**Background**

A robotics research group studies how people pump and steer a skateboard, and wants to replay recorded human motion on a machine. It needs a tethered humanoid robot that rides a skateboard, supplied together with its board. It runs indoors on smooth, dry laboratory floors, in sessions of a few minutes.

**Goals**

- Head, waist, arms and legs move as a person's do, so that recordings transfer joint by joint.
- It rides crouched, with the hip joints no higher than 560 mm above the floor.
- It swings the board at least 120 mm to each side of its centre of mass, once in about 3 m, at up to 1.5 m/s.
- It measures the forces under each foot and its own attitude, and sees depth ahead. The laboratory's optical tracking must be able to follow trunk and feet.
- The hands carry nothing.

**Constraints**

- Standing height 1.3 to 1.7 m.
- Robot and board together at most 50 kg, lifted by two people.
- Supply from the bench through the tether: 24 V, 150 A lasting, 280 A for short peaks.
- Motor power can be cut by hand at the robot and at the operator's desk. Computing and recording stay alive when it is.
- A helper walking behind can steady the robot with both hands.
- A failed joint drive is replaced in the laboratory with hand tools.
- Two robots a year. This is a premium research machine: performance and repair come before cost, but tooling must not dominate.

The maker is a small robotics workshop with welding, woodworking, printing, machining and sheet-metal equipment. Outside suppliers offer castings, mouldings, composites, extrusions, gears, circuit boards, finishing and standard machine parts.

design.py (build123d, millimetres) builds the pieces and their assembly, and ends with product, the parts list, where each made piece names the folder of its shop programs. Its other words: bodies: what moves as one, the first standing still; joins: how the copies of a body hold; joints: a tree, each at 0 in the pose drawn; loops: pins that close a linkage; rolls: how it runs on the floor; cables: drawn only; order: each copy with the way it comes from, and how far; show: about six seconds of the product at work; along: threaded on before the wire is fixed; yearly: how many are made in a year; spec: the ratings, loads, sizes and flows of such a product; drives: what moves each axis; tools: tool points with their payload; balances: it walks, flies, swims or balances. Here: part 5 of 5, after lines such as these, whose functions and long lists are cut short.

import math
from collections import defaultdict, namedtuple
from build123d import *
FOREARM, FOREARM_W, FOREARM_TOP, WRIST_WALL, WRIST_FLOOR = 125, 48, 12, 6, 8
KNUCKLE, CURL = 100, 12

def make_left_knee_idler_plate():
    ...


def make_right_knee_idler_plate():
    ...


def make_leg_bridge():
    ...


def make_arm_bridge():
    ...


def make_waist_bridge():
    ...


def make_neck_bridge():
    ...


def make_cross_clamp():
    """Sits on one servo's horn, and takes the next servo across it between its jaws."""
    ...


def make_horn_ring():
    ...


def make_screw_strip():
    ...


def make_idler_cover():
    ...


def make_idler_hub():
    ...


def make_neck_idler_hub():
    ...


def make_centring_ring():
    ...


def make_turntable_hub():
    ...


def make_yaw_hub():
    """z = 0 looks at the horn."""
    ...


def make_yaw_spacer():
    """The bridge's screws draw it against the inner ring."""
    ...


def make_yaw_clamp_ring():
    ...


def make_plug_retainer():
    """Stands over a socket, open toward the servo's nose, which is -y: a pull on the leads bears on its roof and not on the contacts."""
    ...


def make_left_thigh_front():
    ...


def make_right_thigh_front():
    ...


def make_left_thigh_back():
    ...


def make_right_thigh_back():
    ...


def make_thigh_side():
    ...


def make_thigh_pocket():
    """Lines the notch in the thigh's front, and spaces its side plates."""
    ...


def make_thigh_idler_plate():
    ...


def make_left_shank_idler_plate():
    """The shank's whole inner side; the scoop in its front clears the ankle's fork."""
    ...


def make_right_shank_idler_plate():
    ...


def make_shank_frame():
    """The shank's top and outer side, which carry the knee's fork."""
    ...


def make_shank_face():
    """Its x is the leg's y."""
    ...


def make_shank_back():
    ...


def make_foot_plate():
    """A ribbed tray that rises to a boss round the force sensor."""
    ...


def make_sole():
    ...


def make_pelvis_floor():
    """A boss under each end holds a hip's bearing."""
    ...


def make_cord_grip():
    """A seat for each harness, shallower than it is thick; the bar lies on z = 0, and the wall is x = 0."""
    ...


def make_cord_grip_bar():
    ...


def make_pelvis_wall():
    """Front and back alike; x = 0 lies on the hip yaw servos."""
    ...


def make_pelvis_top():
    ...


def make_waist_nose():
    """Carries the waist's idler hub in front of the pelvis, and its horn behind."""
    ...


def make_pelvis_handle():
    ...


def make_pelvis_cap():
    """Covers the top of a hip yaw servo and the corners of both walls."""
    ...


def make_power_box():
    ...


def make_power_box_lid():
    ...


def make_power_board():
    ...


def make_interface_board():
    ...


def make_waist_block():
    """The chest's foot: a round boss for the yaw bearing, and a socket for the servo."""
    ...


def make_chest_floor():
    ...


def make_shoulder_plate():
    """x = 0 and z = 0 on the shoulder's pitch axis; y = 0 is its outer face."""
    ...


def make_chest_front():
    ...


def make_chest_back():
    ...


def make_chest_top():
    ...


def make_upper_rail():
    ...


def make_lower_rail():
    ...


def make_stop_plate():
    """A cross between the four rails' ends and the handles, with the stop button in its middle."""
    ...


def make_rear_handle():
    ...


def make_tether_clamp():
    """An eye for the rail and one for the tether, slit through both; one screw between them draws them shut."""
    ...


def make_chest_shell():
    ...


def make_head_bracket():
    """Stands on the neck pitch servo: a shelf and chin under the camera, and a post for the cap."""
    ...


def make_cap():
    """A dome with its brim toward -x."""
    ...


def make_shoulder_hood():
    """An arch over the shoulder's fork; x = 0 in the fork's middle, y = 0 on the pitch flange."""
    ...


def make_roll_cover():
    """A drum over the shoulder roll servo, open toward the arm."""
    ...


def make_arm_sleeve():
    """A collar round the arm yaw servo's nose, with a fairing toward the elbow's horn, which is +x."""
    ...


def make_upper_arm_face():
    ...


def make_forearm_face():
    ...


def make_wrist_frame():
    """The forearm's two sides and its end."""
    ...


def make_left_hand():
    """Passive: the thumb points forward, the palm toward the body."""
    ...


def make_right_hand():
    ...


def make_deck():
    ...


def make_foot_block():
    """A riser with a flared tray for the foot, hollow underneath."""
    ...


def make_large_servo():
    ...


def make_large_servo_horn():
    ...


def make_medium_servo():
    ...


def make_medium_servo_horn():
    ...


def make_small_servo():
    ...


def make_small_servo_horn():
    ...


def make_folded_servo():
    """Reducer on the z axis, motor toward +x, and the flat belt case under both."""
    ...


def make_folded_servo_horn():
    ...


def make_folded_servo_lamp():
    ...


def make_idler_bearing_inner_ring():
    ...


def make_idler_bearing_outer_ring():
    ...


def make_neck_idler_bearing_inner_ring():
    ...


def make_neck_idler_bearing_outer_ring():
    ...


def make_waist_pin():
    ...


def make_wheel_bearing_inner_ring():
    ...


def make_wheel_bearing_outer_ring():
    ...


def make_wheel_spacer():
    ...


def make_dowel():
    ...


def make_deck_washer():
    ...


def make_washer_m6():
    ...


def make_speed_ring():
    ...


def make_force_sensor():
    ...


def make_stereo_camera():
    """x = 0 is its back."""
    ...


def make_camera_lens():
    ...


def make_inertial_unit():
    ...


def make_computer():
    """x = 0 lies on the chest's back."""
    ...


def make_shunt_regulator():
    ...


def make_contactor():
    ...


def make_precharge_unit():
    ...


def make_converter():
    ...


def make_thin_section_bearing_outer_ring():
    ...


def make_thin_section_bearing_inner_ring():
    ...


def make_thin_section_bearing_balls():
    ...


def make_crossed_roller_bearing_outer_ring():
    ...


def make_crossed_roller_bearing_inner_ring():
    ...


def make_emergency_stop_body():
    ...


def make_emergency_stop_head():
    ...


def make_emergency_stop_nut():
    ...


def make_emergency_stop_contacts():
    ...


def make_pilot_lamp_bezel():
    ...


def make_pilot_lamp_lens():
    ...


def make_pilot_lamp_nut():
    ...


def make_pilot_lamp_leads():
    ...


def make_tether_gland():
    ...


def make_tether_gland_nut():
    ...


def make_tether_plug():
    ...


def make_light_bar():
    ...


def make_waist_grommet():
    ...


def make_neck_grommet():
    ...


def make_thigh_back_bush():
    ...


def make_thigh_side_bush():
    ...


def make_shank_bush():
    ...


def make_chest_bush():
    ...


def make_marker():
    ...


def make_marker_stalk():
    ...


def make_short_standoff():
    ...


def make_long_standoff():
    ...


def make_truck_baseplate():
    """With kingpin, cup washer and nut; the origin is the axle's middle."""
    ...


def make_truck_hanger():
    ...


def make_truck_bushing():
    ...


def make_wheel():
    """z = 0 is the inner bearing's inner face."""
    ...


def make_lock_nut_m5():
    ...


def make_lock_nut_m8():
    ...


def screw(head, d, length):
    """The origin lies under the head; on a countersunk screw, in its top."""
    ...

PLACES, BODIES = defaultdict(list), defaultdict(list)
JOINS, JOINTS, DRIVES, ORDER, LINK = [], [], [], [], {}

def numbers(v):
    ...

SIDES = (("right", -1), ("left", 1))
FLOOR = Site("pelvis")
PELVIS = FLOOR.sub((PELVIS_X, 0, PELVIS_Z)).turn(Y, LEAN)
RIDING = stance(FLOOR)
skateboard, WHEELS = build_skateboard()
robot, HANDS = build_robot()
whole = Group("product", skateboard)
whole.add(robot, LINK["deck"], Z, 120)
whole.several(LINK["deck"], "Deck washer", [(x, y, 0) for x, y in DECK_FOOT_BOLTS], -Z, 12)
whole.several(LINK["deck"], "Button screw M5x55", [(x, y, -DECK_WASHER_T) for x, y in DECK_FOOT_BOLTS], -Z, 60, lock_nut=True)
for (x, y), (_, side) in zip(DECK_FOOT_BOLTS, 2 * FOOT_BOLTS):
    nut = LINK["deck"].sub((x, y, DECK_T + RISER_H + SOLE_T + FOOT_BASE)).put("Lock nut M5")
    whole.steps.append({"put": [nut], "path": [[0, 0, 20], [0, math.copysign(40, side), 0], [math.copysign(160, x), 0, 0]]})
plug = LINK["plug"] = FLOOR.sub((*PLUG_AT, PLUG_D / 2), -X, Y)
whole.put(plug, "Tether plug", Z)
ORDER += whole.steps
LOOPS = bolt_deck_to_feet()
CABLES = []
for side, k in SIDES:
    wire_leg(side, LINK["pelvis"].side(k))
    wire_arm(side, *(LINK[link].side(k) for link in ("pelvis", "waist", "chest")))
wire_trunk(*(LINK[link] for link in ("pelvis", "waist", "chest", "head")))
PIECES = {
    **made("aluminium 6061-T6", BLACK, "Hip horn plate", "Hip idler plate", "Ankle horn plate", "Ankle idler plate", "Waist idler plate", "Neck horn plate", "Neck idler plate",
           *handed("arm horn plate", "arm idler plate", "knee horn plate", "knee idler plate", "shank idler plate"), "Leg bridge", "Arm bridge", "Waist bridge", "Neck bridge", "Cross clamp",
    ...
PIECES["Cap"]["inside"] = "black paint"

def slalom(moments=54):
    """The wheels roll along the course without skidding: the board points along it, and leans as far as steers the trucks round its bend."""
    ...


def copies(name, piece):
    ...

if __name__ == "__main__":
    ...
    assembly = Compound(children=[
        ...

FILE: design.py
        *copies("Left knee idler plate", make_left_knee_idler_plate()),  # Left knee idler plate
        *copies("Right knee idler plate", make_right_knee_idler_plate()),  # Right knee idler plate
        *copies("Left shank idler plate", make_left_shank_idler_plate()),  # Left shank idler plate
        *copies("Right shank idler plate", make_right_shank_idler_plate()),  # Right shank idler plate
        *copies("Leg bridge", make_leg_bridge()),  # Leg bridge
        *copies("Arm bridge", make_arm_bridge()),  # Arm bridge
        *copies("Waist bridge", make_waist_bridge()),  # Waist bridge
        *copies("Neck bridge", make_neck_bridge()),  # Neck bridge
        *copies("Cross clamp", make_cross_clamp()),  # Cross clamp
        *copies("Idler hub", make_idler_hub()),  # Idler hub
        *copies("Neck idler hub", make_neck_idler_hub()),  # Neck idler hub
        *copies("Turntable hub", make_turntable_hub()),  # Turntable hub
        *copies("Yaw hub", make_yaw_hub()),  # Yaw hub
        *copies("Yaw spacer", make_yaw_spacer()),  # Yaw spacer
        *copies("Yaw clamp ring", make_yaw_clamp_ring()),  # Yaw clamp ring
        *copies("Centring ring", make_centring_ring()),  # Centring ring
        *copies("Idler cover", make_idler_cover()),  # Idler cover
        *copies("Thigh side", make_thigh_side()),  # Thigh side
        *copies("Thigh idler plate", make_thigh_idler_plate()),  # Thigh idler plate
        *copies("Shank frame", make_shank_frame()),  # Shank frame
        *copies("Shank face", make_shank_face()),  # Shank face
        *copies("Shank back", make_shank_back()),  # Shank back
        *copies("Foot plate", make_foot_plate()),  # Foot plate
        *copies("Pelvis floor", make_pelvis_floor()),  # Pelvis floor
        *copies("Pelvis wall", make_pelvis_wall()),  # Pelvis wall
        *copies("Pelvis top", make_pelvis_top()),  # Pelvis top
        *copies("Waist nose", make_waist_nose()),  # Waist nose
        *copies("Waist block", make_waist_block()),  # Waist block
        *copies("Chest floor", make_chest_floor()),  # Chest floor
        *copies("Shoulder plate", make_shoulder_plate()),  # Shoulder plate
        *copies("Chest front", make_chest_front()),  # Chest front
        *copies("Chest back", make_chest_back()),  # Chest back
        *copies("Chest top", make_chest_top()),  # Chest top
        *copies("Upper arm face", make_upper_arm_face()),  # Upper arm face
        *copies("Forearm face", make_forearm_face()),  # Forearm face
        *copies("Wrist frame", make_wrist_frame()),  # Wrist frame
        *copies("Cord grip bar", make_cord_grip_bar()),  # Cord grip bar
        *copies("Stop plate", make_stop_plate()),  # Stop plate
        *copies("Horn ring", make_horn_ring()),  # Horn ring
        *copies("Screw strip", make_screw_strip()),  # Screw strip
        *copies("Upper rail", make_upper_rail()),  # Upper rail
        *copies("Lower rail", make_lower_rail()),  # Lower rail
        *copies("Left thigh front", make_left_thigh_front()),  # Left thigh front
        *copies("Right thigh front", make_right_thigh_front()),  # Right thigh front
        *copies("Left thigh back", make_left_thigh_back()),  # Left thigh back
        *copies("Right thigh back", make_right_thigh_back()),  # Right thigh back
        *copies("Power box", make_power_box()),  # Power box
        *copies("Power box lid", make_power_box_lid()),  # Power box lid
        *copies("Pelvis handle", make_pelvis_handle()),  # Pelvis handle
        *copies("Thigh pocket", make_thigh_pocket()),  # Thigh pocket
        *copies("Pelvis cap", make_pelvis_cap()),  # Pelvis cap
        *copies("Tether clamp", make_tether_clamp()),  # Tether clamp
        *copies("Cord grip", make_cord_grip()),  # Cord grip
        *copies("Plug retainer", make_plug_retainer()),  # Plug retainer
        *copies("Head bracket", make_head_bracket()),  # Head bracket
        *copies("Shoulder hood", make_shoulder_hood()),  # Shoulder hood
        *copies("Roll cover", make_roll_cover()),  # Roll cover
        *copies("Arm sleeve", make_arm_sleeve()),  # Arm sleeve
        *copies("Left hand", make_left_hand()),  # Left hand
        *copies("Right hand", make_right_hand()),  # Right hand
        *copies("Foot block", make_foot_block()),  # Foot block
        *copies("Chest shell", make_chest_shell()),  # Chest shell
        *copies("Rear handle", make_rear_handle()),  # Rear handle
        *copies("Cap", make_cap()),  # Cap
        *copies("Sole", make_sole()),  # Sole
        *copies("Deck", make_deck()),  # Deck
        *copies("Power board", make_power_board()),  # Power board
        *copies("Interface board", make_interface_board()),  # Interface board
        *copies("Large servo", make_large_servo()),  # Large servo
        *copies("Large servo horn", make_large_servo_horn()),  # Large servo horn
        *copies("Folded servo", make_folded_servo()),  # Folded servo
        *copies("Folded servo horn", make_folded_servo_horn()),  # Folded servo horn
        *copies("Medium servo", make_medium_servo()),  # Medium servo
        *copies("Medium servo horn", make_medium_servo_horn()),  # Medium servo horn
        *copies("Small servo", make_small_servo()),  # Small servo
        *copies("Small servo horn", make_small_servo_horn()),  # Small servo horn
        *copies("Folded servo lamp", make_folded_servo_lamp()),  # Folded servo lamp
        *copies("Idler bearing inner ring", make_idler_bearing_inner_ring()),  # Idler bearing inner ring
        *copies("Idler bearing outer ring", make_idler_bearing_outer_ring()),  # Idler bearing outer ring
        *copies("Neck idler bearing inner ring", make_neck_idler_bearing_inner_ring()),  # Neck idler bearing inner ring
        *copies("Neck idler bearing outer ring", make_neck_idler_bearing_outer_ring()),  # Neck idler bearing outer ring
        *copies("Crossed roller bearing inner ring", make_crossed_roller_bearing_inner_ring()),  # Crossed roller bearing inner ring
        *copies("Crossed roller bearing outer ring", make_crossed_roller_bearing_outer_ring()),  # Crossed roller bearing outer ring
        *copies("Wheel bearing inner ring", make_wheel_bearing_inner_ring()),  # Wheel bearing inner ring
        *copies("Wheel bearing outer ring", make_wheel_bearing_outer_ring()),  # Wheel bearing outer ring
        *copies("Thin section bearing inner ring", make_thin_section_bearing_inner_ring()),  # Thin section bearing inner ring
        *copies("Thin section bearing outer ring", make_thin_section_bearing_outer_ring()),  # Thin section bearing outer ring
        *copies("Thin section bearing balls", make_thin_section_bearing_balls()),  # Thin section bearing balls
        *copies("Force sensor", make_force_sensor()),  # Force sensor
        *copies("Stereo camera", make_stereo_camera()),  # Stereo camera
        *copies("Camera lens", make_camera_lens()),  # Camera lens
        *copies("Inertial unit", make_inertial_unit()),  # Inertial unit
        *copies("Computer", make_computer()),  # Computer
        *copies("Contactor", make_contactor()),  # Contactor
        *copies("Precharge unit", make_precharge_unit()),  # Precharge unit
        *copies("Converter", make_converter()),  # Converter
        *copies("Shunt regulator", make_shunt_regulator()),  # Shunt regulator
        *copies("Emergency stop body", make_emergency_stop_body()),  # Emergency stop body
        *copies("Emergency stop head", make_emergency_stop_head()),  # Emergency stop head
        *copies("Emergency stop nut", make_emergency_stop_nut()),  # Emergency stop nut
        *copies("Emergency stop contacts", make_emergency_stop_contacts()),  # Emergency stop contacts
        *copies("Tether gland", make_tether_gland()),  # Tether gland
        *copies("Tether gland nut", make_tether_gland_nut()),  # Tether gland nut
        *copies("Tether plug", make_tether_plug()),  # Tether plug
        *copies("Thigh back bush", make_thigh_back_bush()),  # Thigh back bush
        *copies("Thigh side bush", make_thigh_side_bush()),  # Thigh side bush
        *copies("Shank bush", make_shank_bush()),  # Shank bush
        *copies("Chest bush", make_chest_bush()),  # Chest bush
        *copies("Waist grommet", make_waist_grommet()),  # Waist grommet
        *copies("Neck grommet", make_neck_grommet()),  # Neck grommet
        *copies("Pilot lamp bezel", make_pilot_lamp_bezel()),  # Pilot lamp bezel
        *copies("Pilot lamp lens", make_pilot_lamp_lens()),  # Pilot lamp lens
        *copies("Pilot lamp nut", make_pilot_lamp_nut()),  # Pilot lamp nut
        *copies("Pilot lamp leads", make_pilot_lamp_leads()),  # Pilot lamp leads
        *copies("Light bar", make_light_bar()),  # Light bar
        *copies("Marker", make_marker()),  # Marker
        *copies("Marker stalk", make_marker_stalk()),  # Marker stalk
        *copies("Short standoff", make_short_standoff()),  # Short standoff
        *copies("Long standoff", make_long_standoff()),  # Long standoff
        *copies("Truck baseplate", make_truck_baseplate()),  # Truck baseplate
        *copies("Truck hanger", make_truck_hanger()),  # Truck hanger
        *copies("Truck bushing", make_truck_bushing()),  # Truck bushing
        *copies("Wheel", make_wheel()),  # Wheel
        *copies("Wheel spacer", make_wheel_spacer()),  # Wheel spacer
        *copies("Speed ring", make_speed_ring()),  # Speed ring
        *copies("Waist pin", make_waist_pin()),  # Waist pin
        *copies("Dowel", make_dowel()),  # Dowel
        *copies("Deck washer", make_deck_washer()),  # Deck washer
        *copies("Washer M6", make_washer_m6()),  # Washer M6
        *copies("Lock nut M5", make_lock_nut_m5()),  # Lock nut M5
        *copies("Lock nut M8", make_lock_nut_m8()),  # Lock nut M8
        *copies("Countersunk screw M5x25", screw("countersunk", 5, 25)),  # Countersunk screw M5x25
        *copies("Tapping screw 4.2x25", screw("tapping", 4.2, 25)),  # Tapping screw 4.2x25
        *copies("Countersunk screw M3x8, thread lock", screw("countersunk", 3, 8)),  # Countersunk screw M3x8, thread lock
        *copies("Cap screw M3x16, thread lock", screw("cap", 3, 16)),  # Cap screw M3x16, thread lock
        *copies("Countersunk screw M3x12, thread lock", screw("countersunk", 3, 12)),  # Countersunk screw M3x12, thread lock
        *copies("Cap screw M3x10, thread lock", screw("cap", 3, 10)),  # Cap screw M3x10, thread lock
        *copies("Tapping screw 4.2x19", screw("tapping", 4.2, 19)),  # Tapping screw 4.2x19
        *copies("Button screw M3x8, thread lock", screw("button", 3, 8)),  # Button screw M3x8, thread lock
        *copies("Cap screw M4x16, thread lock", screw("cap", 4, 16)),  # Cap screw M4x16, thread lock
        *copies("Cap screw M4x25, thread lock", screw("cap", 4, 25)),  # Cap screw M4x25, thread lock
        *copies("Countersunk screw M4x25, thread lock", screw("countersunk", 4, 25)),  # Countersunk screw M4x25, thread lock
        *copies("Cap screw M3x20, thread lock", screw("cap", 3, 20)),  # Cap screw M3x20, thread lock
        *copies("Countersunk screw M3x16, thread lock", screw("countersunk", 3, 16)),  # Countersunk screw M3x16, thread lock
        *copies("Countersunk screw M5x16, thread lock", screw("countersunk", 5, 16)),  # Countersunk screw M5x16, thread lock
        *copies("Cap screw M3x12, thread lock", screw("cap", 3, 12)),  # Cap screw M3x12, thread lock
        *copies("Countersunk screw M3x30, thread lock", screw("countersunk", 3, 30)),  # Countersunk screw M3x30, thread lock
        *copies("Cap screw M4x14, thread lock", screw("cap", 4, 14)),  # Cap screw M4x14, thread lock
        *copies("Button screw M3x6, thread lock", screw("button", 3, 6)),  # Button screw M3x6, thread lock
        *copies("Cap screw M3x30, thread lock", screw("cap", 3, 30)),  # Cap screw M3x30, thread lock
        *copies("Cap screw M4x12, thread lock", screw("cap", 4, 12)),  # Cap screw M4x12, thread lock
        *copies("Cap screw M6x16, thread lock", screw("cap", 6, 16)),  # Cap screw M6x16, thread lock
        *copies("Cap screw M6x25, thread lock", screw("cap", 6, 25)),  # Cap screw M6x25, thread lock
        *copies("Button screw M5x55", screw("button", 5, 55)),  # Button screw M5x55
    ])

product = {
    "name": "Tethered skateboarding humanoid robot",
    "yearly": 2,
    "pieces": PIECES,
    "bodies": {"pelvis": BODIES["pelvis"], **BODIES},
    "joins": JOINS,
    "joints": JOINTS,
    "loops": LOOPS,
    "drives": DRIVES,
    "tools": [{"on": hand, "at": numbers(LINK[f"{side} forearm"].at((0, 0, -FOREARM - KNUCKLE))), "payload_kg": 0} for (side, _), hand in zip(SIDES, HANDS)],
    "balances": True,
    "rolls": {"along": [0, 1, 0], "wheels": WHEELS},
    "cables": CABLES,
    "order": ORDER,
    "show": list(slalom()),
    "spec": {"grams": 44500, "volts": 24},
}
